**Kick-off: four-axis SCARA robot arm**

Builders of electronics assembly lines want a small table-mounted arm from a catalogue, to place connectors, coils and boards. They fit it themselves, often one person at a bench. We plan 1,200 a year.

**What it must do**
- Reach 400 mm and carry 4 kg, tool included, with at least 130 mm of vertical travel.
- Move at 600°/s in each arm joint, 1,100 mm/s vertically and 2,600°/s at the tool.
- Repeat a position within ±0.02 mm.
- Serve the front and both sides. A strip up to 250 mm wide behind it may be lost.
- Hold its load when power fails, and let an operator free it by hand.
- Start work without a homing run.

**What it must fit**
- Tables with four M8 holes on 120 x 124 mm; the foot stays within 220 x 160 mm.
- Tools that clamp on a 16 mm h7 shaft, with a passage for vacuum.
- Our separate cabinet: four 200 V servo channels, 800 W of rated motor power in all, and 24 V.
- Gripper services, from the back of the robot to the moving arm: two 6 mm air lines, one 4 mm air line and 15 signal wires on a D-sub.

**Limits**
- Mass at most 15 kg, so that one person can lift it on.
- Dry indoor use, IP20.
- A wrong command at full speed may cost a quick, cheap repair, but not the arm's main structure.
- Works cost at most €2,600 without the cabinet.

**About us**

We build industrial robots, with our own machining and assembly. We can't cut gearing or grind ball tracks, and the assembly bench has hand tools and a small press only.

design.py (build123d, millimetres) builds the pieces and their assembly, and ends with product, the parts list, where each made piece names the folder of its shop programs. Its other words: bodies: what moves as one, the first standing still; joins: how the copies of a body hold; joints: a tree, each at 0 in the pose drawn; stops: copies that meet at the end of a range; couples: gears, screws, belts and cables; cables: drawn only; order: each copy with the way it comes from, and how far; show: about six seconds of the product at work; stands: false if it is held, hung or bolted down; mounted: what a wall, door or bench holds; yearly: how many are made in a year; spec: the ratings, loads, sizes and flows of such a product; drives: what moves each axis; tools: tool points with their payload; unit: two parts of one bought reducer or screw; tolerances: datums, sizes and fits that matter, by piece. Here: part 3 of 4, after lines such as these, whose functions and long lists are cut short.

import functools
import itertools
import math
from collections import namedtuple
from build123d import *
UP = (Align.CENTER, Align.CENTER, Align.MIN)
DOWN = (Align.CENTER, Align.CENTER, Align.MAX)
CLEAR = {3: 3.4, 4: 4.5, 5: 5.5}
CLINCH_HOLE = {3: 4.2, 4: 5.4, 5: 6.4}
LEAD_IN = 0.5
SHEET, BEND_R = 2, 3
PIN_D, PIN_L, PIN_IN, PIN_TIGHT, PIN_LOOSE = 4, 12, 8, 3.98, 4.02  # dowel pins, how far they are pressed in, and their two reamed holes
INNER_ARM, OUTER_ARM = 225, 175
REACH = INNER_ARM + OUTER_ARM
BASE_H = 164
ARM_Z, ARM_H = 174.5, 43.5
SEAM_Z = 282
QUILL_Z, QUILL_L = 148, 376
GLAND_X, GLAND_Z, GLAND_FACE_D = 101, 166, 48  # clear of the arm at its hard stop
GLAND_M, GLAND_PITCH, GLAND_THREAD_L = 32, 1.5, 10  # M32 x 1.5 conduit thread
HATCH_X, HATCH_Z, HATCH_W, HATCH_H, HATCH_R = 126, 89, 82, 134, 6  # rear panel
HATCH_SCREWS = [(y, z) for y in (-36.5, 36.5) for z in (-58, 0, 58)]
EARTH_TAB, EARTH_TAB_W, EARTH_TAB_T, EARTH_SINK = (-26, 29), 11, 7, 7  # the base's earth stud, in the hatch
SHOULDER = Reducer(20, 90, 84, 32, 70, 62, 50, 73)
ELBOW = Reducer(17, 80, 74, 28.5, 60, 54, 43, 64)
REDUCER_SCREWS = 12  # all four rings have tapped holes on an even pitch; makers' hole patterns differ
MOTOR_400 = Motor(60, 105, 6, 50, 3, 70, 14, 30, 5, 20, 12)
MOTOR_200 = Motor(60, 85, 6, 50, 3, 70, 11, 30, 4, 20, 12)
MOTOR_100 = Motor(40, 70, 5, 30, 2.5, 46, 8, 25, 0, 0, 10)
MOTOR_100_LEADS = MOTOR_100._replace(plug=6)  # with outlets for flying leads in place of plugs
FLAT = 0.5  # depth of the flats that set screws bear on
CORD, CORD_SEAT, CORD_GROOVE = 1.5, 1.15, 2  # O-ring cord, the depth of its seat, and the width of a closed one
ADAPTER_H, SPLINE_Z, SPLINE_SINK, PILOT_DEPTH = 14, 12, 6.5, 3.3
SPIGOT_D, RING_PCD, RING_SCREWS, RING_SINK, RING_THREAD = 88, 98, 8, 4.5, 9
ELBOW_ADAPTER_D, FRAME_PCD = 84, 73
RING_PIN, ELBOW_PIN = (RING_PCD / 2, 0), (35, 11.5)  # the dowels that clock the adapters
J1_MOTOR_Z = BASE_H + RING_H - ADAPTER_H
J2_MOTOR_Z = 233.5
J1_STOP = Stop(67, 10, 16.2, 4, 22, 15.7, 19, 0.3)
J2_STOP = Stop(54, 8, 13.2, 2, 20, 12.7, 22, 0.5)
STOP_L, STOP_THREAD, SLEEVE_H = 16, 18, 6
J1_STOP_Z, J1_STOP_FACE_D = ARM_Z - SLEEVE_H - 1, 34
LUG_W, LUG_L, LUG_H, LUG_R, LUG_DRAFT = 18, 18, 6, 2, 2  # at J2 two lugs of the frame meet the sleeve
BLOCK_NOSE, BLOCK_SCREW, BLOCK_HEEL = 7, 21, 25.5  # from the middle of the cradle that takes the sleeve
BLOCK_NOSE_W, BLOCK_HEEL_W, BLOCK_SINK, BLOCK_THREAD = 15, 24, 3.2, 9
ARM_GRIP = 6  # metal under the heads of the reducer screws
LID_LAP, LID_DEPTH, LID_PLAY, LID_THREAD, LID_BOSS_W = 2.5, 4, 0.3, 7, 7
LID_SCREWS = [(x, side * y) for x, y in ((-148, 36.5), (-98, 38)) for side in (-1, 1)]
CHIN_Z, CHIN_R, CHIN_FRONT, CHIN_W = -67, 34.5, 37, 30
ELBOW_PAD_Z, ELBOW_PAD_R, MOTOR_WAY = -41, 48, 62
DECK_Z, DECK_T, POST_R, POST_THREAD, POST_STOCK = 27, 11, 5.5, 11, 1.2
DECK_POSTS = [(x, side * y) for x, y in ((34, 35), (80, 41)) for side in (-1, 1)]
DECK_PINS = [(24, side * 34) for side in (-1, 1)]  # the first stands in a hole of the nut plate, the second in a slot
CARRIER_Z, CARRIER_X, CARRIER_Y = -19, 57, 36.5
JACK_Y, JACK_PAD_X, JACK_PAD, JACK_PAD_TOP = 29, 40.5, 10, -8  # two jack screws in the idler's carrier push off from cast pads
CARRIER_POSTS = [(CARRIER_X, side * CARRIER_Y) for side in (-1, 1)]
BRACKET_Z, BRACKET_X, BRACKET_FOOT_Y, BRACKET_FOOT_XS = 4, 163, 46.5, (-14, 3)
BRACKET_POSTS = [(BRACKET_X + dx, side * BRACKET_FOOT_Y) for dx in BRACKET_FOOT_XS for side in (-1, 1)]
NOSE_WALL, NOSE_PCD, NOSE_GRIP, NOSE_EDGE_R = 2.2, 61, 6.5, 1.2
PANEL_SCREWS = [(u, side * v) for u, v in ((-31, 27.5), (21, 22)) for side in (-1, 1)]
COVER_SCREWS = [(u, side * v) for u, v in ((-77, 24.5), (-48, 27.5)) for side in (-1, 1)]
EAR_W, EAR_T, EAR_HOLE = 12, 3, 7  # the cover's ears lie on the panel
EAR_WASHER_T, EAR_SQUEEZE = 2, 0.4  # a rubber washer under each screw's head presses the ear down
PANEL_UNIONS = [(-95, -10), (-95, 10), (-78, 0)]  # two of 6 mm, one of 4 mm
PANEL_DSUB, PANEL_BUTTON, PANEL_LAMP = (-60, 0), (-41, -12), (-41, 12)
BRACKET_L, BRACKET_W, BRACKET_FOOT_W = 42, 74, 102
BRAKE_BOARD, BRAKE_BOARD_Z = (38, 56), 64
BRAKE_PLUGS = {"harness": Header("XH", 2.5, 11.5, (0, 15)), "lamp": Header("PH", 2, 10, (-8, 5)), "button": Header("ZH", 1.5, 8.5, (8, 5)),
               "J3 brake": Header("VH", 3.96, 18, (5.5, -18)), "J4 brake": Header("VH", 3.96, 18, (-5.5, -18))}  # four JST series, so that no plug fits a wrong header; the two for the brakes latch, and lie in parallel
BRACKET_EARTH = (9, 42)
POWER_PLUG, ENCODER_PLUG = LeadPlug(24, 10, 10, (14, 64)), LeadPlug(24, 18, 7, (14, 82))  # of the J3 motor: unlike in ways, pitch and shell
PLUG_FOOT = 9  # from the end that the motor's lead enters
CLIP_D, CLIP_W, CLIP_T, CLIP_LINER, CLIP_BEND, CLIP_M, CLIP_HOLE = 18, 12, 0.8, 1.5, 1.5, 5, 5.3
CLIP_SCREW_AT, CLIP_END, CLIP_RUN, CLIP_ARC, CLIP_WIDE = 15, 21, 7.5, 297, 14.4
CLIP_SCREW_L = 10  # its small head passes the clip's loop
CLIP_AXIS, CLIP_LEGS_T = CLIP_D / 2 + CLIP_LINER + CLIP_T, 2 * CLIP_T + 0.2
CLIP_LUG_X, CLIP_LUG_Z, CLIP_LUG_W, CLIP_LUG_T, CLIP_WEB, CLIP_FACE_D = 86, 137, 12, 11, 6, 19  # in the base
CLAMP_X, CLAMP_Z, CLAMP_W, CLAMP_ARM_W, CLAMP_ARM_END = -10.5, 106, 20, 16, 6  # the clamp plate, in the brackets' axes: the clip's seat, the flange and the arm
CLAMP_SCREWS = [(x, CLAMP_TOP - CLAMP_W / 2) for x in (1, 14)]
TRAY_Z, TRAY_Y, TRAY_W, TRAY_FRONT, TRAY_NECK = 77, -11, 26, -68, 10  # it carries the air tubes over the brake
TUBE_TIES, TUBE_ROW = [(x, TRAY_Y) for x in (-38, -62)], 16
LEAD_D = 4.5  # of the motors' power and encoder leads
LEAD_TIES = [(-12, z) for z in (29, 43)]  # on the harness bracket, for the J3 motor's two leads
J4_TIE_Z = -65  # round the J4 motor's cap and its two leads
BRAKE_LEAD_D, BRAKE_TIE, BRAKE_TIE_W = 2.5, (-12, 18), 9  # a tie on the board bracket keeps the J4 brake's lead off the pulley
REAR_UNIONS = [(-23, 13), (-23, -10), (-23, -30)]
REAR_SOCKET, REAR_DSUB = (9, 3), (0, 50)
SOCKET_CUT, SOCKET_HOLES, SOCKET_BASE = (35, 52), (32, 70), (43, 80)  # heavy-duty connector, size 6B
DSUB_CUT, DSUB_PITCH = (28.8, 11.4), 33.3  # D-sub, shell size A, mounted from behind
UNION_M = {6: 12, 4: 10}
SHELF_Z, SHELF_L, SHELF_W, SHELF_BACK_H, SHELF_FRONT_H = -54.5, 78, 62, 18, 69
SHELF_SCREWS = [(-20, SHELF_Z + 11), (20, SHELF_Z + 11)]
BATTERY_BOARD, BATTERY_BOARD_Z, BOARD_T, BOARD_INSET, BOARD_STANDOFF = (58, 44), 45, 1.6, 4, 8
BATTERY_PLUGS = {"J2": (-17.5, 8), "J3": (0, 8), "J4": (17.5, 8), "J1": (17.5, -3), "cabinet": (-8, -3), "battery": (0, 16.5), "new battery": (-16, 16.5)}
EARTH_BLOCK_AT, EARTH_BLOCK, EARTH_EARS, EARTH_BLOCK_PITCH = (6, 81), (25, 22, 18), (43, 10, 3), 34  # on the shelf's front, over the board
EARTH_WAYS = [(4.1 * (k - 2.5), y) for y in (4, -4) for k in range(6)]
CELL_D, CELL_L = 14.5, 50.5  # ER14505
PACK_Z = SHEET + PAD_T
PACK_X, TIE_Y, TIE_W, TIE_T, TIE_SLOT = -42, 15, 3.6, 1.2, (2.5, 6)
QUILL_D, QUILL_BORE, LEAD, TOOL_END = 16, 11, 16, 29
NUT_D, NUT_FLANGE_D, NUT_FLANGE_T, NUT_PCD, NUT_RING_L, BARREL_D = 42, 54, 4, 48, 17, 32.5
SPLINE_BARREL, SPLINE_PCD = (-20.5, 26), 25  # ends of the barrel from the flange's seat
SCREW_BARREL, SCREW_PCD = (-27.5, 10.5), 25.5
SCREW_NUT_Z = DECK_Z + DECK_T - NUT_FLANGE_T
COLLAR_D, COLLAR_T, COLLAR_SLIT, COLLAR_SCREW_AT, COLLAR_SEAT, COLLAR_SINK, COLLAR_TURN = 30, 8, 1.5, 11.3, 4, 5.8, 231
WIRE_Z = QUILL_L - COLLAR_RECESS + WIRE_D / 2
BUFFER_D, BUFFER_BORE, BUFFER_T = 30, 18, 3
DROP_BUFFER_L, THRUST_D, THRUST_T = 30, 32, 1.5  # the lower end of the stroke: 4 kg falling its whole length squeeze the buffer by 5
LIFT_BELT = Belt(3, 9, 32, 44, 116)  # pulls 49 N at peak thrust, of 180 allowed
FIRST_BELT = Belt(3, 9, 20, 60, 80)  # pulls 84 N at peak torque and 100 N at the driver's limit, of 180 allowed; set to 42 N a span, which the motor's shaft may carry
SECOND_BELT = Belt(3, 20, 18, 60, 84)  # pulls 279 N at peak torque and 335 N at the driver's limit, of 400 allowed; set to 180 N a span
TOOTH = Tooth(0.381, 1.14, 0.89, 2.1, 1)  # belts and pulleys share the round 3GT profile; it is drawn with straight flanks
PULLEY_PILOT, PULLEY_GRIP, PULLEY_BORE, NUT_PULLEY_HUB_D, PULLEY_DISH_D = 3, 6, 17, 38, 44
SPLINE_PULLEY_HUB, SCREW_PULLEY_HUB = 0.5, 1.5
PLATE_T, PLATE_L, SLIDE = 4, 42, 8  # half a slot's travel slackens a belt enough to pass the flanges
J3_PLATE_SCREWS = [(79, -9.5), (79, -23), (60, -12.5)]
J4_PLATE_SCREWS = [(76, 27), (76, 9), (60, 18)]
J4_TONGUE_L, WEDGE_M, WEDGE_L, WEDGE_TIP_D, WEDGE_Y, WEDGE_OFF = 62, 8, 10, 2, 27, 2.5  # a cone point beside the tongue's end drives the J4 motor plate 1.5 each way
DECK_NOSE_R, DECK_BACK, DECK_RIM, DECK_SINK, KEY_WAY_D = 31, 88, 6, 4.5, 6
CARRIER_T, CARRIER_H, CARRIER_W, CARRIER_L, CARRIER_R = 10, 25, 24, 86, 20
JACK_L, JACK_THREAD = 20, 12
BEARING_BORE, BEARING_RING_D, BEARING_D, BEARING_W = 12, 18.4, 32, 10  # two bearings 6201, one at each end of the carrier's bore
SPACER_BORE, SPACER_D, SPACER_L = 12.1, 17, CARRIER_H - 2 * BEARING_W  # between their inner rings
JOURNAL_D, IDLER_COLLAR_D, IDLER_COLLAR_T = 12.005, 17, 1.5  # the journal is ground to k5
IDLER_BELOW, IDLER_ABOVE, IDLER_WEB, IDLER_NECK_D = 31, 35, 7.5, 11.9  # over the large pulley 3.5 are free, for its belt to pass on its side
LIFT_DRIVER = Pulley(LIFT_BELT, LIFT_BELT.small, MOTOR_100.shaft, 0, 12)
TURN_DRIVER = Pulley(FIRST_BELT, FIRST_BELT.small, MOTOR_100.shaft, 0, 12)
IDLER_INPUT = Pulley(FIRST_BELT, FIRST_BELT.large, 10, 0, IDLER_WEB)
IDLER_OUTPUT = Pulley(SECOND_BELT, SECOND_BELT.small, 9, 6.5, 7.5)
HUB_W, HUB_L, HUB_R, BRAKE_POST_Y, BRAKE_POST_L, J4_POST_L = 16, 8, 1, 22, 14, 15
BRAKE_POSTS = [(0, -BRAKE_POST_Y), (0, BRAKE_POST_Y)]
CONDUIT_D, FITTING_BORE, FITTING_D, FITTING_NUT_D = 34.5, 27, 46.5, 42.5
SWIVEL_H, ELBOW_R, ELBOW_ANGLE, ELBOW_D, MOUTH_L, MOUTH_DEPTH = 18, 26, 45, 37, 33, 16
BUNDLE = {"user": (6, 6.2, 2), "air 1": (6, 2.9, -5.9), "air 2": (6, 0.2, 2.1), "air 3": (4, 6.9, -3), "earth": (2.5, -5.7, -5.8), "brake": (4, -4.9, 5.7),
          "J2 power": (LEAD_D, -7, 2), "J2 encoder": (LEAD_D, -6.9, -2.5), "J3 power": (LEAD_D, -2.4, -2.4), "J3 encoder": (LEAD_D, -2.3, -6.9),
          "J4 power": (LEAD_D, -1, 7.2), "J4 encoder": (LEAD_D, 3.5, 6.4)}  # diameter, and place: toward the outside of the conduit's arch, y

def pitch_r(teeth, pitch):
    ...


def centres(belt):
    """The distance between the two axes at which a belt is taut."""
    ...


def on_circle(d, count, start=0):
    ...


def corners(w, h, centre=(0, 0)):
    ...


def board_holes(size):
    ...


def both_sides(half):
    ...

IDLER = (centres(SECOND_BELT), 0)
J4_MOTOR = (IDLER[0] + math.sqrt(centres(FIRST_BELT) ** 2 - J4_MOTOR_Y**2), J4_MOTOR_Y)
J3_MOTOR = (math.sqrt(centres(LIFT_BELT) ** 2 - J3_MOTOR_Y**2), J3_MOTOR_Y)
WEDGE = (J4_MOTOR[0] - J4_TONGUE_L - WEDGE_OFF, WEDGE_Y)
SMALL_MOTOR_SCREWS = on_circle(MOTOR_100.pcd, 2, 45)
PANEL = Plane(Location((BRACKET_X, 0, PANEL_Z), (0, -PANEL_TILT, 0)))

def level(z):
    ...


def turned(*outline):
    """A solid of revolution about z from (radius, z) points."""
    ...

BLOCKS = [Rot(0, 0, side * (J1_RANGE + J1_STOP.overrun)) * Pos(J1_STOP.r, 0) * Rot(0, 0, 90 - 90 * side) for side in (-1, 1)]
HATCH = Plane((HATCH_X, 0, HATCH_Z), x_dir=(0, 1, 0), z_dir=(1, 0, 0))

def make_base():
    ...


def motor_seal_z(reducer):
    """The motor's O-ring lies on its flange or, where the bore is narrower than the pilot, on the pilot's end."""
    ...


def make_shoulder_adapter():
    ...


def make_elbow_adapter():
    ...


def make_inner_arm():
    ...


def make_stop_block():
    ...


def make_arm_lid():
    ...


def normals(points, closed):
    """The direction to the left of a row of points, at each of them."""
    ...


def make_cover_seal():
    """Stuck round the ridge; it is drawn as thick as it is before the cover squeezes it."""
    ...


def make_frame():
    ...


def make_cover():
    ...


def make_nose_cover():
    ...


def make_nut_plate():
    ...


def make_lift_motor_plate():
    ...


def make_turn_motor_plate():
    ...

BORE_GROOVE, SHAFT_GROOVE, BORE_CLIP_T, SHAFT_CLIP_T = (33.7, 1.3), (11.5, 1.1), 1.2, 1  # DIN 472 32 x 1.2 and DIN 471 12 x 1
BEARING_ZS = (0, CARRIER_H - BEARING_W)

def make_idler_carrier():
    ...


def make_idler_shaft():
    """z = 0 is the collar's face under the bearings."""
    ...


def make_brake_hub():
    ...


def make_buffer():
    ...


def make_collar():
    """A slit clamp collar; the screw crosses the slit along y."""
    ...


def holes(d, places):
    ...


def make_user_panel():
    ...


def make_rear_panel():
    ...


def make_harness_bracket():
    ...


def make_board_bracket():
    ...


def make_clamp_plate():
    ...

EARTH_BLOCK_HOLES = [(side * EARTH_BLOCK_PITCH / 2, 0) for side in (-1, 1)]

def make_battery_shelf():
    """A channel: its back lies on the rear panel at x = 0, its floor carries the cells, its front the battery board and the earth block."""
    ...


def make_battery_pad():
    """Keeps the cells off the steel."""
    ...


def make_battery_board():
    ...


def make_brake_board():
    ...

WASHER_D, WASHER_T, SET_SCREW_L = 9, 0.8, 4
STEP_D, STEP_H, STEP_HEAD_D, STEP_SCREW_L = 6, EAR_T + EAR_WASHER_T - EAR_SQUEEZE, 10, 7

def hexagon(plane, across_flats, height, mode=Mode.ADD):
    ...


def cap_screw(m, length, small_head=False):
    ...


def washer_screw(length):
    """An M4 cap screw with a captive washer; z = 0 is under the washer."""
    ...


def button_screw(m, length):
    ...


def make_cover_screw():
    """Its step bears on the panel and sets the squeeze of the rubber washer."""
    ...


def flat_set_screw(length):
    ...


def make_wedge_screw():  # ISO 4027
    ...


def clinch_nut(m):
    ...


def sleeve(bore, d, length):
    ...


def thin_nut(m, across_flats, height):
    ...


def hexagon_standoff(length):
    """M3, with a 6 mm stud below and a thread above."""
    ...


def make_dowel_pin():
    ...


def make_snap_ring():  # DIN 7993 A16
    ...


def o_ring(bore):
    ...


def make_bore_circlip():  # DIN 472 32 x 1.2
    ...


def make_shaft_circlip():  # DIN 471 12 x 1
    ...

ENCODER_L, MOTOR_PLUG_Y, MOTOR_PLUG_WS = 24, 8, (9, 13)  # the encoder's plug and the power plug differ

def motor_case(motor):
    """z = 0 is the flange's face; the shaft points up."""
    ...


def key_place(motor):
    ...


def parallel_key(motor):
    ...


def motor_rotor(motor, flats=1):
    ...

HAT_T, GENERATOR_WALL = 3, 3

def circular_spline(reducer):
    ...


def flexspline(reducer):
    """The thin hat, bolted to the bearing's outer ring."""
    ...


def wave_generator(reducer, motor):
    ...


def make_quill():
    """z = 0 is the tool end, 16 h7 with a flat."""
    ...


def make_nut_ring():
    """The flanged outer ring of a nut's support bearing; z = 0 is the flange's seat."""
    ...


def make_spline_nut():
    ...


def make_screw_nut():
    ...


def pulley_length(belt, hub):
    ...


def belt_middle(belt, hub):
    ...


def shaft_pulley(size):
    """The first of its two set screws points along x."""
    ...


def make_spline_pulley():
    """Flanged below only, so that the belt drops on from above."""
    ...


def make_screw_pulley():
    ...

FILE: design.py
def belt_run(belt):
    """Pitch radii of the large and the small pulley, the slant of the straight runs and their length."""
    large, small = pitch_r(belt.large, belt.pitch), pitch_r(belt.small, belt.pitch)
    slant = math.asin((large - small) / centres(belt))
    return large, small, slant, centres(belt) * math.cos(slant)


def mesh(belt, large_at, large_turn, small_at):
    """The belt's heading, where its first tooth lies, and the small pulley's turn that suits them."""
    large, small, slant, run = belt_run(belt)
    heading = math.atan2(small_at[1] - large_at[1], small_at[0] - large_at[0])
    first = large * (math.pi / 2 - slant + heading - math.radians(large_turn) - math.pi / belt.large) % belt.pitch
    turn = math.pi / 2 - slant - (first - run) / small + heading - math.pi / belt.small
    return math.degrees(heading), first, math.degrees(turn) % (360 / belt.small)


def timing_belt(belt, first):
    """Round the large pulley at the origin and the small one on +x."""
    (large, small, slant, run), tooth, apart = belt_run(belt), TOOTH, centres(belt)
    wrap = small * (math.pi - 2 * slant)

    def point(s, out):
        if s < run:
            return (large + out) * math.sin(slant) + s * math.cos(slant), (large + out) * math.cos(slant) - s * math.sin(slant)
        if s < run + wrap:
            angle = math.pi / 2 - slant - (s - run) / small
            return apart + (small + out) * math.cos(angle), (small + out) * math.sin(angle)
        if s < 2 * run + wrap:
            x, y = point(2 * run + wrap - s, out)
            return x, -y
        angle = slant - math.pi / 2 - (s - 2 * run - wrap) / large
        return (large + out) * math.cos(angle), (large + out) * math.sin(angle)

    flanks = [(-tooth.root / 2, 0), (-tooth.tip / 2, tooth.height), (tooth.tip / 2, tooth.height), (tooth.root / 2, 0)]
    with BuildPart() as loop:
        with BuildSketch():
            with BuildLine():
                a, b, c, d = [point(s, tooth.back) for s in (0, run, run + wrap, 2 * run + wrap)]
                Line(a, b)
                ThreePointArc(b, (apart + small + tooth.back, 0), c)
                Line(c, d)
                ThreePointArc(d, (-large - tooth.back, 0), a)
            make_face()
            Polygon(*[point(first + k * belt.pitch + s, -tooth.land - depth) for k in range(belt.teeth) for s, depth in flanks][::-1], align=None, mode=Mode.SUBTRACT)
        extrude(amount=belt.width, dir=(0, 0, 1))
    return loop.part


BRAKE_D, BRAKE_H, BRAKE_FLANGE_T, DISC_D, DISC_T = 36, 22, 2.5, 31, 4


def make_brake_body():
    with BuildPart() as brake:
        with BuildSketch():
            RectangleRounded(BRAKE_D, 2 * BRAKE_POST_Y + 7, 14)
            holes(CLEAR[3], BRAKE_POSTS)
        extrude(amount=BRAKE_FLANGE_T)
        Cylinder(BRAKE_D / 2 - 0.2, BRAKE_H, align=UP)
        Cylinder(12, HUB_L + 1, align=UP, mode=Mode.SUBTRACT)
        with Locations(level(BRAKE_FLANGE_T)):
            Cylinder(DISC_D / 2 + 0.5, DISC_T + 0.1, align=UP, mode=Mode.SUBTRACT)
    return brake.part


def make_brake_disc():
    with BuildPart() as disc:
        Cylinder(DISC_D / 2, DISC_T, align=UP)
        Box(HUB_W + 0.1, HUB_W + 0.1, DISC_T, align=UP, mode=Mode.SUBTRACT)
    return disc.part


# ---------------------------------------------------------------- conduit fittings

FITTING_RING_H, FITTING_RING_PITCH, FITTING_NECK_D, ELBOW_RING_D = 4, 6.5, 40.5, 49
GLAND_RING_Z, GLAND_RING_H, GLAND_RING_D = 5, 2.5, 45  # at the foot of the gland's nut, below the arm
FLUTES, FLUTE_R, FLUTE_DEPTH, FLUTE_L = 10, 12, 1, 18


def fitting_ring(z, d=FITTING_D):
    r = d / 2
    return [(r - 0.8, z), (r, z + 0.8), (r, z + FITTING_RING_H - 0.8), (r - 0.8, z + FITTING_RING_H)]


def conduit_grip(*foot):
    """A fluted nut that grips the conduit, on a foot of the outline given."""
    nut, seat, z = FITTING_NUT_D / 2, MOUTH_L - MOUTH_DEPTH, foot[-1][1]
    with BuildPart() as grip:
        add(turned(*foot, (nut, z), (nut, MOUTH_L - 2), (nut - 2, MOUTH_L), (CONDUIT_D / 2 + 0.1, MOUTH_L), (CONDUIT_D / 2 + 0.1, seat), (FITTING_BORE / 2, seat)))
        with Locations(level(MOUTH_L)), PolarLocations(nut + FLUTE_R - FLUTE_DEPTH, FLUTES):
            Cylinder(FLUTE_R, FLUTE_L, align=DOWN, mode=Mode.SUBTRACT)
    return grip.part


def gland_bead(play):
    r = FITTING_D / 2 - 5 + play
    return [(r + 1, 1 - play), (r + 1, 2.5 + play), (r, 2.5 + play), (r, FITTING_RING_H + 0.1 - play)]


def make_gland_socket():
    return turned((FITTING_BORE / 2, -GLAND_THREAD_L), (GLAND_M / 2, -GLAND_THREAD_L), (GLAND_M / 2, 0), *fitting_ring(0), *gland_bead(0.1)[::-1], (FITTING_BORE / 2, 0.9))


def make_gland_swivel():
    return conduit_grip((FITTING_BORE / 2, 1), *gland_bead(0), (FITTING_NECK_D / 2, FITTING_RING_H + 0.1), (FITTING_NECK_D / 2, GLAND_RING_Z),
                        (GLAND_RING_D / 2 - 0.6, GLAND_RING_Z), (GLAND_RING_D / 2, GLAND_RING_Z + 0.6), (GLAND_RING_D / 2, GLAND_RING_Z + GLAND_RING_H - 0.6), (GLAND_RING_D / 2 - 0.6, GLAND_RING_Z + GLAND_RING_H))


def swivel_bead(play):
    r = ELBOW_D / 2 - 2 + play
    return [(r, 4 - play), (r, 8 - play), (r + 1, 8 - play), (r + 1, 11 + play), (r, 11 + play)]


def make_swivel_socket():
    """A waist between a ring at its foot and one at its mouth."""
    waist, mouth = FITTING_D / 2 - 1.2, SWIVEL_H - 0.1 - FITTING_RING_H
    return turned((FITTING_BORE / 2, -GLAND_THREAD_L), (GLAND_M / 2, -GLAND_THREAD_L), (GLAND_M / 2, 0), *fitting_ring(0), (waist, FITTING_RING_H), (waist, mouth), *fitting_ring(mouth),
                  (swivel_bead(0.1)[-1][0], mouth + FITTING_RING_H), *swivel_bead(0.1)[::-1], (FITTING_BORE / 2, 3.9))


def elbow_bend(angle):
    """A cross section of the elbow, so far round its bend."""
    return Pos(ELBOW_R, 0, SWIVEL_H) * Rot(0, angle, 0) * Pos(-ELBOW_R, 0, 0)


def make_swivel_elbow():
    with BuildPart() as elbow:
        add(turned((FITTING_BORE / 2, 4), *swivel_bead(0), (ELBOW_D / 2 - 2, SWIVEL_H), (FITTING_BORE / 2, SWIVEL_H)))
        with BuildSketch(level(SWIVEL_H)):
            Circle(ELBOW_D / 2)
            Circle(FITTING_BORE / 2, mode=Mode.SUBTRACT)
        revolve(axis=Axis((ELBOW_R, 0, SWIVEL_H), (0, 1, 0)), revolution_arc=ELBOW_ANGLE)
        neck = FITTING_NECK_D / 2
        rings = [p for z in (0, FITTING_RING_PITCH) for p in (*fitting_ring(z, ELBOW_RING_D), (neck, z + FITTING_RING_H), (neck, z + FITTING_RING_PITCH))]
        add(elbow_bend(ELBOW_ANGLE) * conduit_grip((FITTING_BORE / 2, 0), *rings))
    return elbow.part


# ---------------------------------------------------------------- panel fittings; z = 0 is the panel's face

UNION_HEAD, UNION_L = 8, {6: 18, 4: 15}
DSUB_DEPTH, JACK_POST_L, SOCKET_T, SOCKET_DEPTH = 12, 4, 4, 26
BUTTON_M, BUTTON_DEPTH, LAMP_M, LAMP_DEPTH = 12, 18, 10, 16

def air_union(tube):
    m, length = UNION_M[tube], UNION_L[tube]
    with BuildPart() as union:
        hexagon(Plane.XY, m + 2, UNION_HEAD - 3)
        add(turned((0, -length), (m / 2 - 0.5, -length), (m / 2 - 0.5, 1.2 - length), (tube / 2 + 1, 1.2 - length), (tube / 2 + 1, 3 - length), (m / 2, 3 - length), (m / 2, 0),
                   (tube / 2 + 1, 0), (tube / 2 + 1, UNION_HEAD - 1.2), (m / 2 - 0.5, UNION_HEAD - 1.2), (m / 2 - 0.5, UNION_HEAD), (0, UNION_HEAD)))
        Hole(tube / 2 + 0.05)
    return union.part


def make_dsub():
    """Shell size A, mounted from behind."""
    with BuildPart() as socket:
        with BuildSketch(level(-SHEET)):
            RectangleRounded(39.2, 12.5, 1)
        extrude(amount=-1)
        with BuildSketch(level(-DSUB_DEPTH)) as shell:
            Trapezoid(24.7, 7.9, 80)
            fillet(shell.vertices(), 2.4)
        extrude(amount=DSUB_DEPTH + 4)
        with Locations(*[(side * DSUB_PITCH / 2, 0, -SHEET) for side in (-1, 1)]):
            Cylinder(2.6, 4, align=DOWN)
            Hole(1.5)
        with Locations(*[(2.74 * (k - (count - 1) / 2), y, 4) for count, y in ((8, -1.42), (7, 1.42)) for k in range(count)]):
            Cylinder(0.55, 5, align=DOWN, mode=Mode.SUBTRACT)
    return socket.part


def make_button():
    return turned((0, -BUTTON_DEPTH), (4.5, -BUTTON_DEPTH), (4.5, -12), (BUTTON_M / 2, -12), (BUTTON_M / 2, 0), (7, 0), (7, 0.8), (6.3, 1.5), (4.6, 1.5), (4.6, 0.8), (4.3, 0.8), (4.3, 1.5), (0, 1.5))


def make_lamp():
    return turned((0, -LAMP_DEPTH), (LAMP_M / 2, -LAMP_DEPTH), (LAMP_M / 2, 0), (6, 0), (6, 1), (5.2, 1.8), (3.6, 1.8), (3, 3), (1.6, 3.8), (0, 4))


def make_robot_socket():
    with BuildPart() as socket:
        with BuildSketch():
            RectangleRounded(*SOCKET_BASE, 4)
            holes(CLEAR[4], corners(*SOCKET_HOLES))
        extrude(amount=SOCKET_T)
        with BuildSketch():
            RectangleRounded(SOCKET_CUT[0] + 3, SOCKET_CUT[1] + 6, 4)
        extrude(amount=18)
        with BuildSketch():
            RectangleRounded(SOCKET_CUT[0] - 1, SOCKET_CUT[1] - 1, 2)
        extrude(amount=-SOCKET_DEPTH)
        with BuildSketch(level(18)):  # the two contact modules, and a rib that keys the plug
            with GridLocations(0, 22, 1, 2):
                RectangleRounded(SOCKET_CUT[0] - 4, 19, 1.5)
            with Locations((SOCKET_CUT[0] / 2 - 3, 11)):
                Rectangle(3, 3, mode=Mode.SUBTRACT)
        extrude(amount=-12, mode=Mode.SUBTRACT)
        with Locations(Plane.YZ), Locations((0, 11)):  # pins for the plug's locking lever
            Cylinder(2.5, SOCKET_BASE[0])
    return socket.part


TERMINAL_T, TERMINAL_L, TERMINAL_WIRE_Z = 0.75, 17, 2.3
PEG_D, PEG_L, BARB_D, BARB_WALL = 5.3, 5.5, 6, 0.8
TIE_HEAD = (6.4, 6.2, 4.6)


def make_battery_pack():
    with BuildPart() as pack:
        with BuildSketch(Plane.XZ.offset(-CELL_L / 2 - 1.5)):
            RectangleRounded(2 * CELL_D, 2 * CELL_D, CELL_D / 2 - 0.5, align=(Align.CENTER, Align.MIN))
        extrude(amount=CELL_L + 3)
    return pack.part


def slot_tie(width, height, r):
    """Round what lies on a sheet and through two slots; z = 0 is the sheet's far side."""
    with BuildPart() as tie:
        with BuildSketch(Plane.XZ.offset(-TIE_W / 2)):
            for grow, mode in ((TIE_T, Mode.ADD), (0, Mode.SUBTRACT)):
                with BuildSketch(mode=mode) as loop:
                    with Locations((0, -grow)):
                        Rectangle(width + 2 * grow, height + 2 * grow, align=(Align.CENTER, Align.MIN))
                    fillet(loop.vertices().group_by(Axis.Y)[-1], r + grow)
        extrude(amount=TIE_W)
        with Locations((0, 0, height)):
            Box(*TIE_HEAD, align=UP)
    return tie.part


J4_LEAD_X = (MOTOR_100.frame + LEAD_D) / 2


def make_motor_tie():
    """Round a 40 mm motor's cap and its two leads."""
    half, flat = MOTOR_100.frame / 2, (MOTOR_100.pcd - 8.4) / math.sqrt(2) - MOTOR_100.frame / 2
    with BuildSketch() as held:
        Polygon(*both_sides([(half + LEAD_D, MOTOR_PLUG_Y + 1.3), (flat, half), (-flat, half), (-half, flat)]), align=None)
        fillet(held.vertices().group_by(Axis.X)[-1], LEAD_D / 2)
    with BuildPart() as tie:
        with BuildSketch():
            offset(held.sketch, TIE_T)
            add(held.sketch, mode=Mode.SUBTRACT)
        extrude(amount=TIE_W / 2, both=True)
        with Locations(Plane((half + LEAD_D, 0, 0), x_dir=(0, 1, 0), z_dir=(1, 0, 0))):
            Box(*TIE_HEAD, align=UP)
    return tie.part


def make_clip_band():
    """The lower leg lies on z = 0, the bundle runs along y, and the screw is at +x."""
    r, bend_r, leg = CLIP_AXIS - CLIP_T / 2, CLIP_BEND + CLIP_T / 2, CLIP_LEGS_T - CLIP_T / 2  # to the middle of the band
    fall = math.degrees(math.asin((CLIP_AXIS - leg - bend_r) / (r + bend_r)))
    root = (r + bend_r) * math.cos(math.radians(fall))
    with BuildPart() as band:
        with BuildLine(Plane.XZ) as path:
            Line((CLIP_END, CLIP_T / 2), (0, CLIP_T / 2))
            CenterArc((0, CLIP_AXIS), r, -90, -270 - fall)
            CenterArc((root, leg + bend_r), bend_r, 180 - fall, 90 + fall)
            Line((root, leg), (CLIP_END, leg))
        with BuildSketch(Plane((CLIP_END, 0, CLIP_T / 2), x_dir=(0, 1, 0), z_dir=(-1, 0, 0))):
            Rectangle(CLIP_W, CLIP_T)
        sweep(path=path.line)
        with Locations((CLIP_SCREW_AT, 0)):
            Cylinder(CLIP_HOLE / 2, 10, mode=Mode.SUBTRACT)
        fillet(band.edges().filter_by(Axis.Z).group_by(Axis.X)[-1], 0.4 * CLIP_W)
    return band.part


def make_clip_liner():
    with BuildPart() as liner:
        with BuildSketch(Plane.YZ) as channel:  # it grips the band's edges
            with Locations((0, CLIP_LINER / 2)):
                Rectangle(CLIP_WIDE, 2 * CLIP_T + CLIP_LINER)
            with Locations((0, CLIP_T / 2)):
                Rectangle(CLIP_W + 0.1, CLIP_T + 0.1, mode=Mode.SUBTRACT)
            with Locations((0, -0.5)):
                Rectangle(CLIP_W - 4, 1.2, mode=Mode.SUBTRACT)
        extrude(amount=CLIP_RUN)
        revolve(channel.sketch, axis=Axis((0, 0, CLIP_AXIS), (0, 1, 0)), revolution_arc=CLIP_ARC)
        split(bisect_by=Plane.XY)  # the screw presses the lips flat
    return liner.part


def make_earth_block():
    """Twelve joined spring terminals, one for each wire."""
    with BuildPart() as block:
        Box(*EARTH_BLOCK, align=UP)
        Box(*EARTH_EARS, align=UP)
        with Locations(*EARTH_BLOCK_HOLES):
            Hole(CLEAR[3] / 2)
        with Locations(level(EARTH_BLOCK[2])), Locations(*EARTH_WAYS):
            Cylinder(1.5, 8, align=DOWN, mode=Mode.SUBTRACT)
    return block.part


def make_ring_terminal():
    with BuildPart() as terminal:
        with BuildSketch():
            Circle(4)
            Rectangle(8, 2.8, align=(Align.MIN, Align.CENTER))
            Circle(2.15, mode=Mode.SUBTRACT)
        extrude(amount=TERMINAL_T)
        with Locations(Plane.YZ.offset(7)), Locations((0, TERMINAL_WIRE_Z)):
            Cylinder(2.15, TERMINAL_L - 7, align=UP)
    return terminal.part


def lead_plug(size):
    """A keyed in-line plug in its socket, along x; z = 0 lies on the sheet that its foot is pushed into."""
    with BuildPart() as plug:
        with Locations((size.length / 2 - PLUG_FOOT, 0)):
            Box(size.length, size.width, size.height, align=UP)
            with Locations(level(size.height)):  # the latch
                Box(size.length / 2, 4, 2.5, align=UP)
        add(turned((0, 0), (PEG_D / 2, 0), (PEG_D / 2, -SHEET), (BARB_D / 2, -SHEET), (PEG_D / 2 - LEAD_IN, -PEG_L), (0, -PEG_L)))
        Box(BARB_D, PEG_D - 2 * BARB_WALL, PEG_L, align=DOWN, mode=Mode.SUBTRACT)  # leaves two barbed legs
    return plug.part


# ---------------------------------------------------------------- places

FLIP = Rot(180, 0, 0)
TO_X, TO_Y = Rot(0, 90, 0), Rot(-90, 0, 0)  # turn z toward +x and +y
SHOULDER_DRIVE = Pos(0, 0, J1_MOTOR_Z)
J1_CASE = SHOULDER_DRIVE * Rot(0, 0, 90)
ELBOW_DRIVE = Pos(-INNER_ARM, 0, J2_MOTOR_Z) * FLIP
ARM = Pos(0, 0, ARM_Z)
HEAD = Pos(-REACH, 0, SEAM_Z)
QUILL = Pos(-REACH, 0, QUILL_Z)
STOPS = [Pos(J1_STOP.r, 0, J1_STOP_Z), Pos(J2_STOP.r - INNER_ARM, 0, ARM_Z + ARM_H)]
STOP_BLOCKS = [ARM * block * Rot(0, 180, 0) for block in BLOCKS]
COLLARS = [QUILL * Pos(0, 0, z) * Rot(0, 0, COLLAR_TURN) for z in (TOOL_END + COLLAR_T / 2, QUILL_L - COLLAR_T / 2)]

CHIN = HEAD * Pos(0, 0, CHIN_Z)
SCREW_NUT = HEAD * Pos(0, 0, SCREW_NUT_Z)
SPLINE_PULLEY = CHIN * Pos(0, 0, SPLINE_BARREL[1] - PULLEY_PILOT)
SCREW_PULLEY = SCREW_NUT * Pos(0, 0, SCREW_BARREL[1] - PULLEY_PILOT)
DROP_BUFFER = SCREW_PULLEY * Pos(0, 0, pulley_length(LIFT_BELT, SCREW_PULLEY_HUB))
LIFT_HEADING, LIFT_TOOTH, LIFT_TURN = mesh(LIFT_BELT, (0, 0), 0, J3_MOTOR)
SECOND_HEADING, SECOND_TOOTH, IDLER_TURN = mesh(SECOND_BELT, (0, 0), 0, IDLER)
FIRST_HEADING, FIRST_TOOTH, J4_TURN = mesh(FIRST_BELT, IDLER, IDLER_TURN, J4_MOTOR)
CARRIER = HEAD * Pos(*IDLER, CARRIER_Z)
IDLER_SHAFT = CARRIER * Rot(0, 0, IDLER_TURN)
J3_FACE = HEAD * Pos(*J3_MOTOR, DECK_Z + DECK_T)
J3_ROTOR = J3_FACE * Rot(0, 0, LIFT_TURN)
J4_FACE = HEAD * Pos(*J4_MOTOR, DECK_Z)
J4_CASE = J4_FACE * Rot(0, 0, 180) * FLIP  # its plugs face the open room over the nut plate
J4_ROTOR = J4_FACE * Rot(0, 0, J4_TURN) * FLIP
LIFT_PULLEY = J3_ROTOR * Pos(0, 0, PLATE_T + 1)
SMALL_IDLER = IDLER_SHAFT * Pos(0, 0, -IDLER_COLLAR_T - pulley_length(SECOND_BELT, IDLER_OUTPUT.hub))
LARGE_IDLER = IDLER_SHAFT * Pos(0, 0, IDLER_ABOVE - IDLER_WEB)
TURN_PULLEY = J4_ROTOR * Pos(0, 0, J4_FACE.position.Z - LARGE_IDLER.position.Z - pulley_length(FIRST_BELT, TURN_DRIVER.hub))
HUB = J3_ROTOR * Pos(0, 0, MOTOR_100.shaft_l - HUB_L)
BRAKE = J3_FACE * Pos(0, 0, PLATE_T + BRAKE_POST_L)
J4_HUB = TURN_PULLEY * Pos(0, 0, pulley_length(FIRST_BELT, TURN_DRIVER.hub))
J4_BRAKE = J4_FACE * FLIP * Pos(0, 0, PLATE_T + J4_POST_L)
JACKS = [HEAD * Pos(JACK_PAD_X + JACK_L, side * JACK_Y, CARRIER_Z + CARRIER_T / 2) * TO_X for side in (-1, 1)]

BRACKET = HEAD * Pos(BRACKET_X, 0, BRACKET_Z)
BRAKE_PCB = BRACKET * Pos(0, BRACKET_W / 2 - BOARD_STANDOFF, BRAKE_BOARD_Z) * Plane.XZ.location
TOP = HEAD * PANEL.location
GLAND = Pos(GLAND_X, 0, GLAND_Z)
REAR_IN, REAR = HATCH.location, HATCH.offset(SHEET).location
SHELF = Pos(HATCH_X, 0, HATCH_Z + SHELF_Z)
BATTERY_PCB = SHELF * Pos(BOARD_STANDOFF - SHELF_L, 0, BATTERY_BOARD_Z) * Plane.YZ.location
LEG = BRACKET * Plane.XZ.offset(BRACKET_W / 2).location  # the outside of the harness bracket
BOARD_LEG = BRACKET * Plane.XZ.offset(-BRACKET_W / 2).location  # the outside of the board bracket; z points inward
TRAY = BRACKET * Pos(0, 0, TRAY_Z)
CLIPS = [at * Plane((0, 0, 0), x_dir=(0, -1, 0), z_dir=(1, 0, 0)).location for at in (Pos(CLIP_LUG_X, 0, CLIP_LUG_Z), BRACKET * Pos(CLAMP_X, 0, CLAMP_Z))]
EARTHING = SHELF * Pos(SHEET - SHELF_L, *EARTH_BLOCK_AT) * Plane.YZ.location
EARTHS = [REAR_IN * Pos(*EARTH_TAB, -EARTH_SINK) * Rot(0, 0, 90), LEG * Pos(*BRACKET_EARTH)]
DSUBS = [REAR * Pos(*REAR_DSUB), TOP * Pos(*PANEL_DSUB) * Rot(0, 0, 90)]
UNIONS = [[REAR_IN * Pos(*rear) * FLIP, TOP * Pos(*top)] for rear, top in zip(REAR_UNIONS, PANEL_UNIONS)]  # 6, 6 and 4 mm


def spread(place, points, z=0.0, turn=Location()):
    return [place * Pos(x, y, z) * turn for x, y in points]


def plug_place(size):
    return LEG * Pos(*size.at, -SHEET) * FLIP


def set_screws(place, size):
    """One on the shaft's flat, one on its round. The J4 motor's shaft has two flats, so that both screws end below its small pulley's teeth."""
    level_with = place * Pos(0, 0, size.grip / 2)
    return [level_with * turn * Pos(0, 0, size.bore / 2 - flat + SET_SCREW_L) for turn, flat in ((TO_X, FLAT), (TO_Y, FLAT if size is TURN_DRIVER else 0))]


def belt_place(large_at, heading, place, size):
    return Pos(large_at[0] - REACH, large_at[1], (place * Pos(0, 0, belt_middle(size.belt, size.hub))).position.Z - size.belt.width / 2) * Rot(0, 0, heading)


if __name__ == "__main__":
    DRIVES = [(SHOULDER_DRIVE, SHOULDER, MOTOR_400), (ELBOW_DRIVE, ELBOW, MOTOR_200)]
    set_screw, nut_ring, pin = flat_set_screw(SET_SCREW_L), make_nut_ring(), make_dowel_pin()
    collar, bore_circlip, stop_block, dsub, terminal = make_collar(), make_bore_circlip(), make_stop_block(), make_dsub(), make_ring_terminal()
    union_6, union_4, board_standoff, cover_screw = air_union(6), air_union(4), sleeve(3, CLINCH_HOLE[3], BOARD_STANDOFF), make_cover_screw()
    clip_band, clip_liner, jack_screw = make_clip_band(), make_clip_liner(), flat_set_screw(JACK_L)
    brake_hub, brake_body, brake_disc = make_brake_hub(), make_brake_body(), make_brake_disc()
    assembly = Compound(children=[
        Pos() * make_base(),  # Base-1
        SHOULDER_DRIVE * make_shoulder_adapter(),  # Shoulder adapter-1
        J1_CASE * motor_case(MOTOR_400),  # J1 motor-1
        SHOULDER_DRIVE * motor_rotor(MOTOR_400),  # J1 rotor-1
        SHOULDER_DRIVE * key_place(MOTOR_400).location * parallel_key(MOTOR_400),  # J1 key-1
        SHOULDER_DRIVE * Pos(0, 0, SPLINE_Z) * circular_spline(SHOULDER),  # J1 circular spline-1
        SHOULDER_DRIVE * Pos(0, 0, SPLINE_Z) * flexspline(SHOULDER),  # J1 flexspline-1
        SHOULDER_DRIVE * Pos(0, 0, SPLINE_Z) * wave_generator(SHOULDER, MOTOR_400),  # J1 wave generator-1
        SHOULDER_DRIVE * Pos(0, 0, SPLINE_Z + SHOULDER.length - CORD_SEAT / 2) * o_ring(SHOULDER.seal_d),  # J1 output seal-1
        *[p * cap_screw(4, 12) for p in spread(SHOULDER_DRIVE, on_circle(RING_PCD, RING_SCREWS, 22.5), ADAPTER_H - RING_SINK)],  # Adapter screw
        ARM * make_inner_arm(),  # Inner arm-1
        ARM * Pos(0, 0, LID_DEPTH - SHEET) * make_arm_lid(),  # Arm lid-1
        *[p * button_screw(3, 8) for p in spread(ARM, LID_SCREWS, LID_DEPTH - SHEET, FLIP)],  # Lid screw
        ELBOW_DRIVE * make_elbow_adapter(),  # Elbow adapter-1
        ELBOW_DRIVE * motor_case(MOTOR_200),  # J2 motor-1
        ELBOW_DRIVE * motor_rotor(MOTOR_200),  # J2 rotor-1
        ELBOW_DRIVE * key_place(MOTOR_200).location * parallel_key(MOTOR_200),  # J2 key-1
        ELBOW_DRIVE * Pos(0, 0, SPLINE_Z) * circular_spline(ELBOW),  # J2 circular spline-1
        ELBOW_DRIVE * Pos(0, 0, SPLINE_Z) * flexspline(ELBOW),  # J2 flexspline-1
        ELBOW_DRIVE * Pos(0, 0, SPLINE_Z) * wave_generator(ELBOW, MOTOR_200),  # J2 wave generator-1
        ELBOW_DRIVE * Pos(0, 0, SPLINE_Z + ELBOW.length + CORD_SEAT / 2) * o_ring(ELBOW.seal_d),  # J2 output seal-1
        *[SHOULDER_DRIVE * Pos(0, 0, z + CORD_SEAT / 2) * o_ring(SHOULDER.bore) for z in (SPLINE_Z - CORD_SEAT, motor_seal_z(SHOULDER))],  # J1 adapter seal
        *[ELBOW_DRIVE * Pos(0, 0, z + CORD_SEAT / 2) * o_ring(ELBOW.bore) for z in (SPLINE_Z - CORD_SEAT, motor_seal_z(ELBOW))],  # J2 adapter seal
        *[p * cap_screw(3, 12) for at, reducer, _ in DRIVES for p in spread(at, on_circle(reducer.spline_pcd, REDUCER_SCREWS), SPLINE_SINK, FLIP)],  # Circular spline screw
        *[p * cap_screw(3, 12) for at, reducer, _ in DRIVES for p in spread(at, on_circle(reducer.pcd, REDUCER_SCREWS), SPLINE_Z + reducer.length + ARM_GRIP)],  # Flexspline screw
        *[p * cap_screw(4, 12) for at, _, motor in DRIVES for p in spread(at, on_circle(motor.pcd, 4, 45), -motor.flange, FLIP)],  # Arm motor screw
        *[at * Pos(0, 0, motor.shaft_l + GENERATOR_WALL) * cap_screw(4, 12) for at, _, motor in DRIVES],  # Shaft end screw, thread lock
        STOPS[0] * Pos(0, 0, -J1_STOP.sink) * cap_screw(J1_STOP.m, STOP_L),  # J1 stop screw, thread lock-1
        STOPS[1] * Pos(0, 0, -J2_STOP.sink) * cap_screw(J2_STOP.m, STOP_L),  # Stop screw, thread lock-1
        STOPS[0] * sleeve(J1_STOP.sleeve_bore, J1_STOP.sleeve_d, SLEEVE_H),  # J1 stop buffer-1
        STOPS[1] * sleeve(J2_STOP.sleeve_bore, J2_STOP.sleeve_d, SLEEVE_H),  # J2 stop buffer-1
        *[at * stop_block for at in STOP_BLOCKS],  # J1 stop block
        *[at * Pos(0, BLOCK_SCREW, LUG_H - BLOCK_SINK) * cap_screw(3, 10) for at in STOP_BLOCKS],  # Stop block screw, thread lock
        *[at * Pos(0, 0, -PIN_IN) * pin for at in (Pos(*RING_PIN, BASE_H), ELBOW_DRIVE * FLIP * Pos(*ELBOW_PIN), *spread(HEAD, DECK_PINS, DECK_Z))],  # Dowel pin
        HEAD * make_frame(),  # Outer arm frame-1
        *[p * cap_screw(5, 16) for p in spread(HEAD * Pos(OUTER_ARM, 0), on_circle(FRAME_PCD, 4), ELBOW_PAD_Z)],  # Frame screw
        QUILL * make_quill(),  # Quill-1
        CHIN * nut_ring,  # Spline nut bearing-1
        CHIN * make_spline_nut(),  # Spline nut-1
        SCREW_NUT * FLIP * nut_ring,  # Screw nut bearing-1
        SCREW_NUT * make_screw_nut(),  # Screw nut-1
        *[p * cap_screw(3, 10) for at in (CHIN * FLIP, SCREW_NUT) for p in spread(at, on_circle(NUT_PCD, 6, 30), NUT_FLANGE_T)],  # Nut flange screw
        SPLINE_PULLEY * make_spline_pulley(),  # Spline nut pulley-1
        SCREW_PULLEY * make_screw_pulley(),  # Screw nut pulley-1
        *[p * cap_screw(3, 12) for at, pcd in ((SPLINE_PULLEY, SPLINE_PCD), (SCREW_PULLEY, SCREW_PCD)) for p in spread(at, on_circle(pcd, 4), PULLEY_PILOT + PULLEY_GRIP)],  # Pulley screw
        CHIN * Pos(0, 0, SPLINE_BARREL[0] - BUFFER_T) * make_buffer(),  # Stroke buffer-1
        DROP_BUFFER * sleeve(BUFFER_BORE, BUFFER_D, DROP_BUFFER_L),  # Drop buffer-1
        DROP_BUFFER * Pos(0, 0, DROP_BUFFER_L) * sleeve(BUFFER_BORE, THRUST_D, THRUST_T),  # Thrust washer-1
        *[at * collar for at in COLLARS],  # Stop collar
        *[at * Pos(COLLAR_SCREW_AT, COLLAR_SEAT, 0) * TO_Y * cap_screw(3, 12) for at in COLLARS],  # Collar screw, thread lock
        QUILL * Pos(0, 0, WIRE_Z) * make_snap_ring(),  # Quill snap ring-1
        CARRIER * make_idler_carrier(),  # Idler carrier-1
        *[p * washer_screw(20) for p in spread(HEAD, CARRIER_POSTS, CARRIER_Z + CARRIER_T)],  # Carrier screw
        *[at * jack_screw for at in JACKS],  # Jack screw, thread lock
        IDLER_SHAFT * make_idler_shaft(),  # Idler shaft-1
        IDLER_SHAFT * Pos(0, 0, BEARING_W) * sleeve(SPACER_BORE, SPACER_D, SPACER_L),  # Idler spacer-1
        *[IDLER_SHAFT * Pos(0, 0, z) * sleeve(BEARING_BORE, BEARING_RING_D, BEARING_W) for z in BEARING_ZS],  # Idler bearing inner ring
        *[IDLER_SHAFT * Pos(0, 0, z) * sleeve(BEARING_RING_D + 0.05, BEARING_D, BEARING_W) for z in BEARING_ZS],  # Idler bearing outer ring
        *[CARRIER * Pos(0, 0, z) * bore_circlip for z in (BEARING_W, BEARING_ZS[1] - BORE_CLIP_T)],  # Bore circlip
        IDLER_SHAFT * Pos(0, 0, CARRIER_H) * make_shaft_circlip(),  # Shaft circlip-1
        SMALL_IDLER * shaft_pulley(IDLER_OUTPUT),  # Small idler pulley-1
        LARGE_IDLER * shaft_pulley(IDLER_INPUT),  # Large idler pulley-1
        TURN_PULLEY * shaft_pulley(TURN_DRIVER),  # J4 motor pulley-1
        LIFT_PULLEY * shaft_pulley(LIFT_DRIVER),  # J3 motor pulley-1
        *[p * set_screw for p in set_screws(SMALL_IDLER, IDLER_OUTPUT) + set_screws(LARGE_IDLER, IDLER_INPUT)],  # Idler set screw
        *[p * set_screw for p in set_screws(TURN_PULLEY, TURN_DRIVER)],  # J4 set screw
        *[p * set_screw for p in set_screws(LIFT_PULLEY, LIFT_DRIVER)],  # J3 set screw
        belt_place((0, 0), SECOND_HEADING, SMALL_IDLER, IDLER_OUTPUT) * timing_belt(SECOND_BELT, SECOND_TOOTH),  # J4 output belt-1
        belt_place(IDLER, FIRST_HEADING, TURN_PULLEY, TURN_DRIVER) * timing_belt(FIRST_BELT, FIRST_TOOTH),  # J4 motor belt-1
        belt_place((0, 0), LIFT_HEADING, LIFT_PULLEY, LIFT_DRIVER) * timing_belt(LIFT_BELT, LIFT_TOOTH),  # J3 belt-1
        HEAD * Pos(0, 0, DECK_Z) * make_nut_plate(),  # Nut plate-1
        *[p * cap_screw(4, 16) for p in spread(HEAD, DECK_POSTS, DECK_Z + DECK_T - DECK_SINK)],  # Nut plate screw
        J4_FACE * Pos(0, 0, -PLATE_T) * make_turn_motor_plate(),  # J4 motor plate-1
        J4_CASE * motor_case(MOTOR_100),  # J4 motor-1
        J4_ROTOR * motor_rotor(MOTOR_100, flats=2),  # J4 rotor-1
        *[p * washer_screw(16) for p in spread(HEAD, J4_PLATE_SCREWS, DECK_Z + DECK_T)],  # J4 plate screw
        HEAD * Pos(*WEDGE, DECK_Z + WEDGE_L + WEDGE_TIP_D / 2 - WEDGE_OFF) * make_wedge_screw(),  # J4 tension screw, thread lock-1
        J3_FACE * make_lift_motor_plate(),  # J3 motor plate-1
        J3_FACE * motor_case(MOTOR_100_LEADS),  # J3 motor-1
        J3_ROTOR * motor_rotor(MOTOR_100),  # J3 rotor-1
        *[p * washer_screw(12) for p in spread(HEAD, J3_PLATE_SCREWS, DECK_Z + DECK_T + PLATE_T)],  # J3 plate screw
        *[p * cap_screw(4, 10) for p in spread(J3_FACE, SMALL_MOTOR_SCREWS, -MOTOR_100.flange, FLIP) + spread(J4_FACE, SMALL_MOTOR_SCREWS, MOTOR_100.flange)],  # Quill motor screw
        *[at * brake_hub for at in (HUB, J4_HUB)],  # Brake hub
        *[at * Pos(0, 0, HUB_L / 2) * TO_X * Pos(0, 0, MOTOR_100.shaft / 2 - FLAT + SET_SCREW_L) * set_screw for at in (HUB, J4_HUB)],  # Hub set screw
        *[p * hexagon_standoff(BRAKE_POST_L) for p in spread(J3_FACE, BRAKE_POSTS, PLATE_T, Rot(0, 0, 30))],  # Brake post
        BRAKE * brake_body,  # J3 brake-1
        BRAKE * Pos(0, 0, BRAKE_FLANGE_T + 0.05) * Rot(0, 0, LIFT_TURN) * brake_disc,  # J3 brake disc-1
        *[p * hexagon_standoff(J4_POST_L) for p in spread(J4_FACE * FLIP, BRAKE_POSTS, PLATE_T)],  # J4 brake post
        J4_BRAKE * brake_body,  # J4 brake-1
        J4_BRAKE * Pos(0, 0, BRAKE_FLANGE_T + 0.05) * Rot(0, 0, -J4_TURN) * brake_disc,  # J4 brake disc-1
        *[p * button_screw(3, 8) for at in (BRAKE, J4_BRAKE) for p in spread(at, BRAKE_POSTS, BRAKE_FLANGE_T)],  # Brake screw
        CHIN * make_nose_cover(),  # Nose cover-1
        *[p * cap_screw(3, 12) for p in spread(CHIN, on_circle(NOSE_PCD, 4, 45), -NOSE_GRIP, FLIP)],  # Nose screw
        BRACKET * make_harness_bracket(),  # Harness bracket-1
        BRACKET * make_board_bracket(),  # Board bracket-1
        *[p * button_screw(4, 10) for p in spread(HEAD, BRACKET_POSTS, BRACKET_Z + SHEET)],  # Bracket screw, thread lock
        *[p * clinch_nut(4) for p in spread(TOP, PANEL_SCREWS + COVER_SCREWS, -2 * SHEET, FLIP)],  # Panel nut
        plug_place(POWER_PLUG) * lead_plug(POWER_PLUG),  # J3 power plug-1
        plug_place(ENCODER_PLUG) * lead_plug(ENCODER_PLUG),  # J3 encoder plug-1
        BRACKET * make_clamp_plate(),  # Clamp plate-1
        *[p * clinch_nut(4) for p in spread(LEG, CLAMP_SCREWS, -2 * SHEET, FLIP)],  # Clamp plate nut
        *[p * button_screw(4, 8) for p in spread(LEG, CLAMP_SCREWS)],  # Clamp plate screw, thread lock

        CLIPS[1] * Pos(CLIP_SCREW_AT, 0, -SHEET) * FLIP * clinch_nut(CLIP_M),  # Clip nut-1
        *[at * clip_band for at in CLIPS],  # Harness clip band
        *[at * clip_liner for at in CLIPS],  # Harness clip liner
        *[at * Pos(CLIP_SCREW_AT, 0, CLIP_LEGS_T) * cap_screw(CLIP_M, CLIP_SCREW_L, small_head=True) for at in CLIPS],  # Clip screw, thread lock
        *[p * slot_tie(TUBE_ROW, SHEET + 6, 3) for p in spread(TRAY, TUBE_TIES, 0, Rot(0, 0, 90))],  # Air line tie
        *[p * slot_tie(2 * LEAD_D, SHEET + LEAD_D, LEAD_D / 2) for p in spread(LEG, LEAD_TIES, 0, FLIP)],  # J3 lead tie
        J4_CASE * Pos(0, 0, J4_TIE_Z) * make_motor_tie(),  # J4 lead tie-1
        BOARD_LEG * Pos(*BRAKE_TIE) * slot_tie(BRAKE_TIE_W, SHEET + BRAKE_LEAD_D, BRAKE_LEAD_D / 2),  # Brake lead tie-1
        EARTHING * make_earth_block(),  # Earth block-1
        *[p * clinch_nut(3) for p in spread(EARTHING, EARTH_BLOCK_HOLES, -SHEET, FLIP)],  # Earth block nut
        *[p * button_screw(3, 8) for p in spread(EARTHING, EARTH_BLOCK_HOLES, EARTH_EARS[2])],  # Earth block screw, thread lock
        EARTHS[1] * Pos(0, 0, -SHEET) * FLIP * clinch_nut(4),  # Earth nut-1
        *[at * terminal for at in EARTHS],  # Earth terminal
        *[at * Pos(0, 0, TERMINAL_T) * washer_screw(8) for at in EARTHS],  # Earth screw
        BATTERY_PCB * make_battery_board(),  # Battery board-1
        BRAKE_PCB * make_brake_board(),  # Brake board-1
        *[p * board_standoff for at, size in ((BATTERY_PCB, BATTERY_BOARD), (BRAKE_PCB, BRAKE_BOARD)) for p in spread(at, board_holes(size), -BOARD_STANDOFF)],  # Board standoff
        *[p * button_screw(3, 8) for at, size in ((BATTERY_PCB, BATTERY_BOARD), (BRAKE_PCB, BRAKE_BOARD)) for p in spread(at, board_holes(size), BOARD_T)],  # Board screw
        HEAD * make_cover(),  # Cover-1
        HEAD * make_cover_seal(),  # Cover seal-1
        *[p * sleeve(STEP_D, STEP_HEAD_D, EAR_WASHER_T) for p in spread(TOP, COVER_SCREWS, EAR_T)],  # Cover washer
        *[p * cover_screw for p in spread(TOP, COVER_SCREWS)],  # Cover screw
        TOP * make_user_panel(),  # User panel-1
        *[p * button_screw(4, 8) for p in spread(TOP, PANEL_SCREWS)],  # User panel screw
        TOP * Pos(*PANEL_BUTTON) * make_button(),  # Brake release button-1
        TOP * Pos(*PANEL_BUTTON, -SHEET) * FLIP * thin_nut(BUTTON_M, 14, 3),  # Button nut-1
        TOP * Pos(*PANEL_LAMP) * make_lamp(),  # Status lamp-1
        TOP * Pos(*PANEL_LAMP, -SHEET) * FLIP * thin_nut(LAMP_M, 13, 2),  # Lamp nut-1
        TOP * make_swivel_socket(),  # Swivel socket-1
        TOP * make_swivel_elbow(),  # Swivel elbow-1
        TOP * Pos(0, 0, -SHEET) * FLIP * thin_nut(GLAND_M, 36, 4),  # Swivel nut-1
        GLAND * make_gland_socket(),  # Conduit gland-1
        GLAND * make_gland_swivel(),  # Gland swivel-1
        *[at * union_6 for pair in UNIONS[:2] for at in pair],  # Air union 6
        *[at * Pos(0, 0, -SHEET) * FLIP * thin_nut(UNION_M[6], 14, 4) for pair in UNIONS[:2] for at in pair],  # Union nut 6
        *[at * union_4 for at in UNIONS[2]],  # Air union 4
        *[at * Pos(0, 0, -SHEET) * FLIP * thin_nut(UNION_M[4], 12, 4) for at in UNIONS[2]],  # Union nut 4
        *[at * dsub for at in DSUBS],  # User socket
        *[at * Pos(side * DSUB_PITCH / 2, 0) * Rot(0, 0, 30) * hexagon_standoff(JACK_POST_L) for at in DSUBS for side in (-1, 1)],  # Jack post
        REAR_IN * make_rear_panel(),  # Rear panel-1
        *[p * button_screw(4, 8) for p in spread(REAR, HATCH_SCREWS)],  # Rear panel screw
        REAR * Pos(*REAR_SOCKET) * make_robot_socket(),  # Robot cable socket-1
        *[p * clinch_nut(4) for p in spread(REAR_IN, corners(*SOCKET_HOLES, REAR_SOCKET), 0, FLIP)],  # Socket nut
        *[p * button_screw(4, 10) for p in spread(REAR, corners(*SOCKET_HOLES, REAR_SOCKET), SOCKET_T)],  # Socket screw
        SHELF * make_battery_shelf(),  # Battery shelf-1
        *[p * clinch_nut(4) for p in spread(REAR_IN, SHELF_SCREWS, -SHEET, FLIP)],  # Shelf nut
        *[p * button_screw(4, 8) for p in spread(REAR, SHELF_SCREWS)],  # Shelf screw
        SHELF * Pos(PACK_X, 0, SHEET) * make_battery_pad(),  # Battery pad-1
        SHELF * Pos(PACK_X, 0, PACK_Z) * make_battery_pack(),  # Encoder battery-1
        *[SHELF * Pos(PACK_X, y) * slot_tie(2 * CELL_D, 2 * CELL_D + PACK_Z, CELL_D / 2 - 0.5) for y in (-TIE_Y, TIE_Y)],  # Battery tie
    ])


# ---------------------------------------------------------------- harness

# The conduit's middle line from the base upward: what carries each point, x, z
CONDUIT = [("gland", 97, 350), ("gland", 89, 409), ("gland", 62, 467), ("gland", 20, 501), ("gland", -50, 515), ("elbow", -121, 507), ("elbow", -186, 488)]
PLUG_H = 10  # of a board's socket with its plug
RISE, FALL, BACK = (0, 0, 1), (0, 0, -1), (1, 0, 0)


def spot(place, *point):
    return [round(v, 2) for v in (place * Pos(*point)).position]


def along(body, place, point, way):
    """A point of a cable and its direction there, both given in a place's own axes."""
    start, end = (place * Pos(*point)).position, (place * Pos(*point) * Pos(*way)).position
    return [body, spot(place, *point), [round(v, 3) for v in end - start]]


def arch(out=0.0, y=0.0):
    """The way from the gland's mouth to the elbow's, so far outside the middle line."""
    mouth = TOP * elbow_bend(ELBOW_ANGLE)
    line = [Vector(GLAND_X, GLAND_Z + MOUTH_L), *[Vector(x, z) for _, x, z in CONDUIT], Vector(*spot(mouth, 0, 0, MOUTH_L)[::2])]
    free = [[body, [round(x - out * left.X, 2), y, round(z - out * left.Y, 2)]] for (body, x, z), left in zip(CONDUIT, normals(line, False)[1:])]
    return [along("gland", GLAND, (out, y, MOUTH_L - MOUTH_DEPTH + 1), RISE), along("gland", GLAND, (out, y, MOUTH_L), RISE), *free,
            along("elbow", mouth, (-out, y, MOUTH_L), FALL), along("elbow", mouth, (-out, y, MOUTH_L - MOUTH_DEPTH + 1), FALL)]


def lead(d, finish, *through):
    return {"d": d, "finish": finish, "through": list(through)}


def in_base(*points):
    return [["base", list(point)] for point in points]


def in_head(*points):
    return [["outer arm", spot(HEAD, *point)] for point in points]


def harness_lead(name, finish, base_end, head_end):
    """A lead through both clips and the conduit, in its own place in the bundle."""
    d, out, y = BUNDLE[name]
    rising = [along("base", CLIPS[0], (-y, side * CLIP_W / 2, CLIP_AXIS + out), (0, -1, 0)) for side in (1, -1)]
    falling = [along("outer arm", CLIPS[1], (-y, side * CLIP_W / 2, CLIP_AXIS - out), (0, 1, 0)) for side in (-1, 1)]
    return lead(d, finish, *base_end, *rising, *arch(out, y), *[along("elbow", TOP * elbow_bend(a), (-out, y, 0), FALL) for a in (ELBOW_ANGLE, 0)], *falling, *head_end)


def from_socket(u, v, off=0):
    return along("base", REAR * Pos(*REAR_SOCKET), (u, v, -SOCKET_DEPTH - off), FALL)


def to_socket(u, v):
    return along("base", REAR * Pos(*REAR_SOCKET), (u, v, -SOCKET_DEPTH), RISE)


def earth_way(k, way):
    return along("base", EARTHING, (*EARTH_WAYS[k], EARTH_BLOCK[2]), way)


def battery_plug(name, way):
    return along("base", BATTERY_PCB, (*BATTERY_PLUGS[name], PLUG_H), way)


def cell_lead(side, finish, way):
    x, y = BATTERY_PLUGS["battery"]
    return lead(1.3, finish, along("base", SHELF, (PACK_X, 6 * side, PACK_Z + 2 * CELL_D), RISE), *way, along("base", BATTERY_PCB, (x + side, y, PLUG_H), FALL))


def brake_plug(name):
    return along("outer arm", BRAKE_PCB, (*BRAKE_PLUGS[name].at, BRAKE_PLUGS[name].height), FALL)
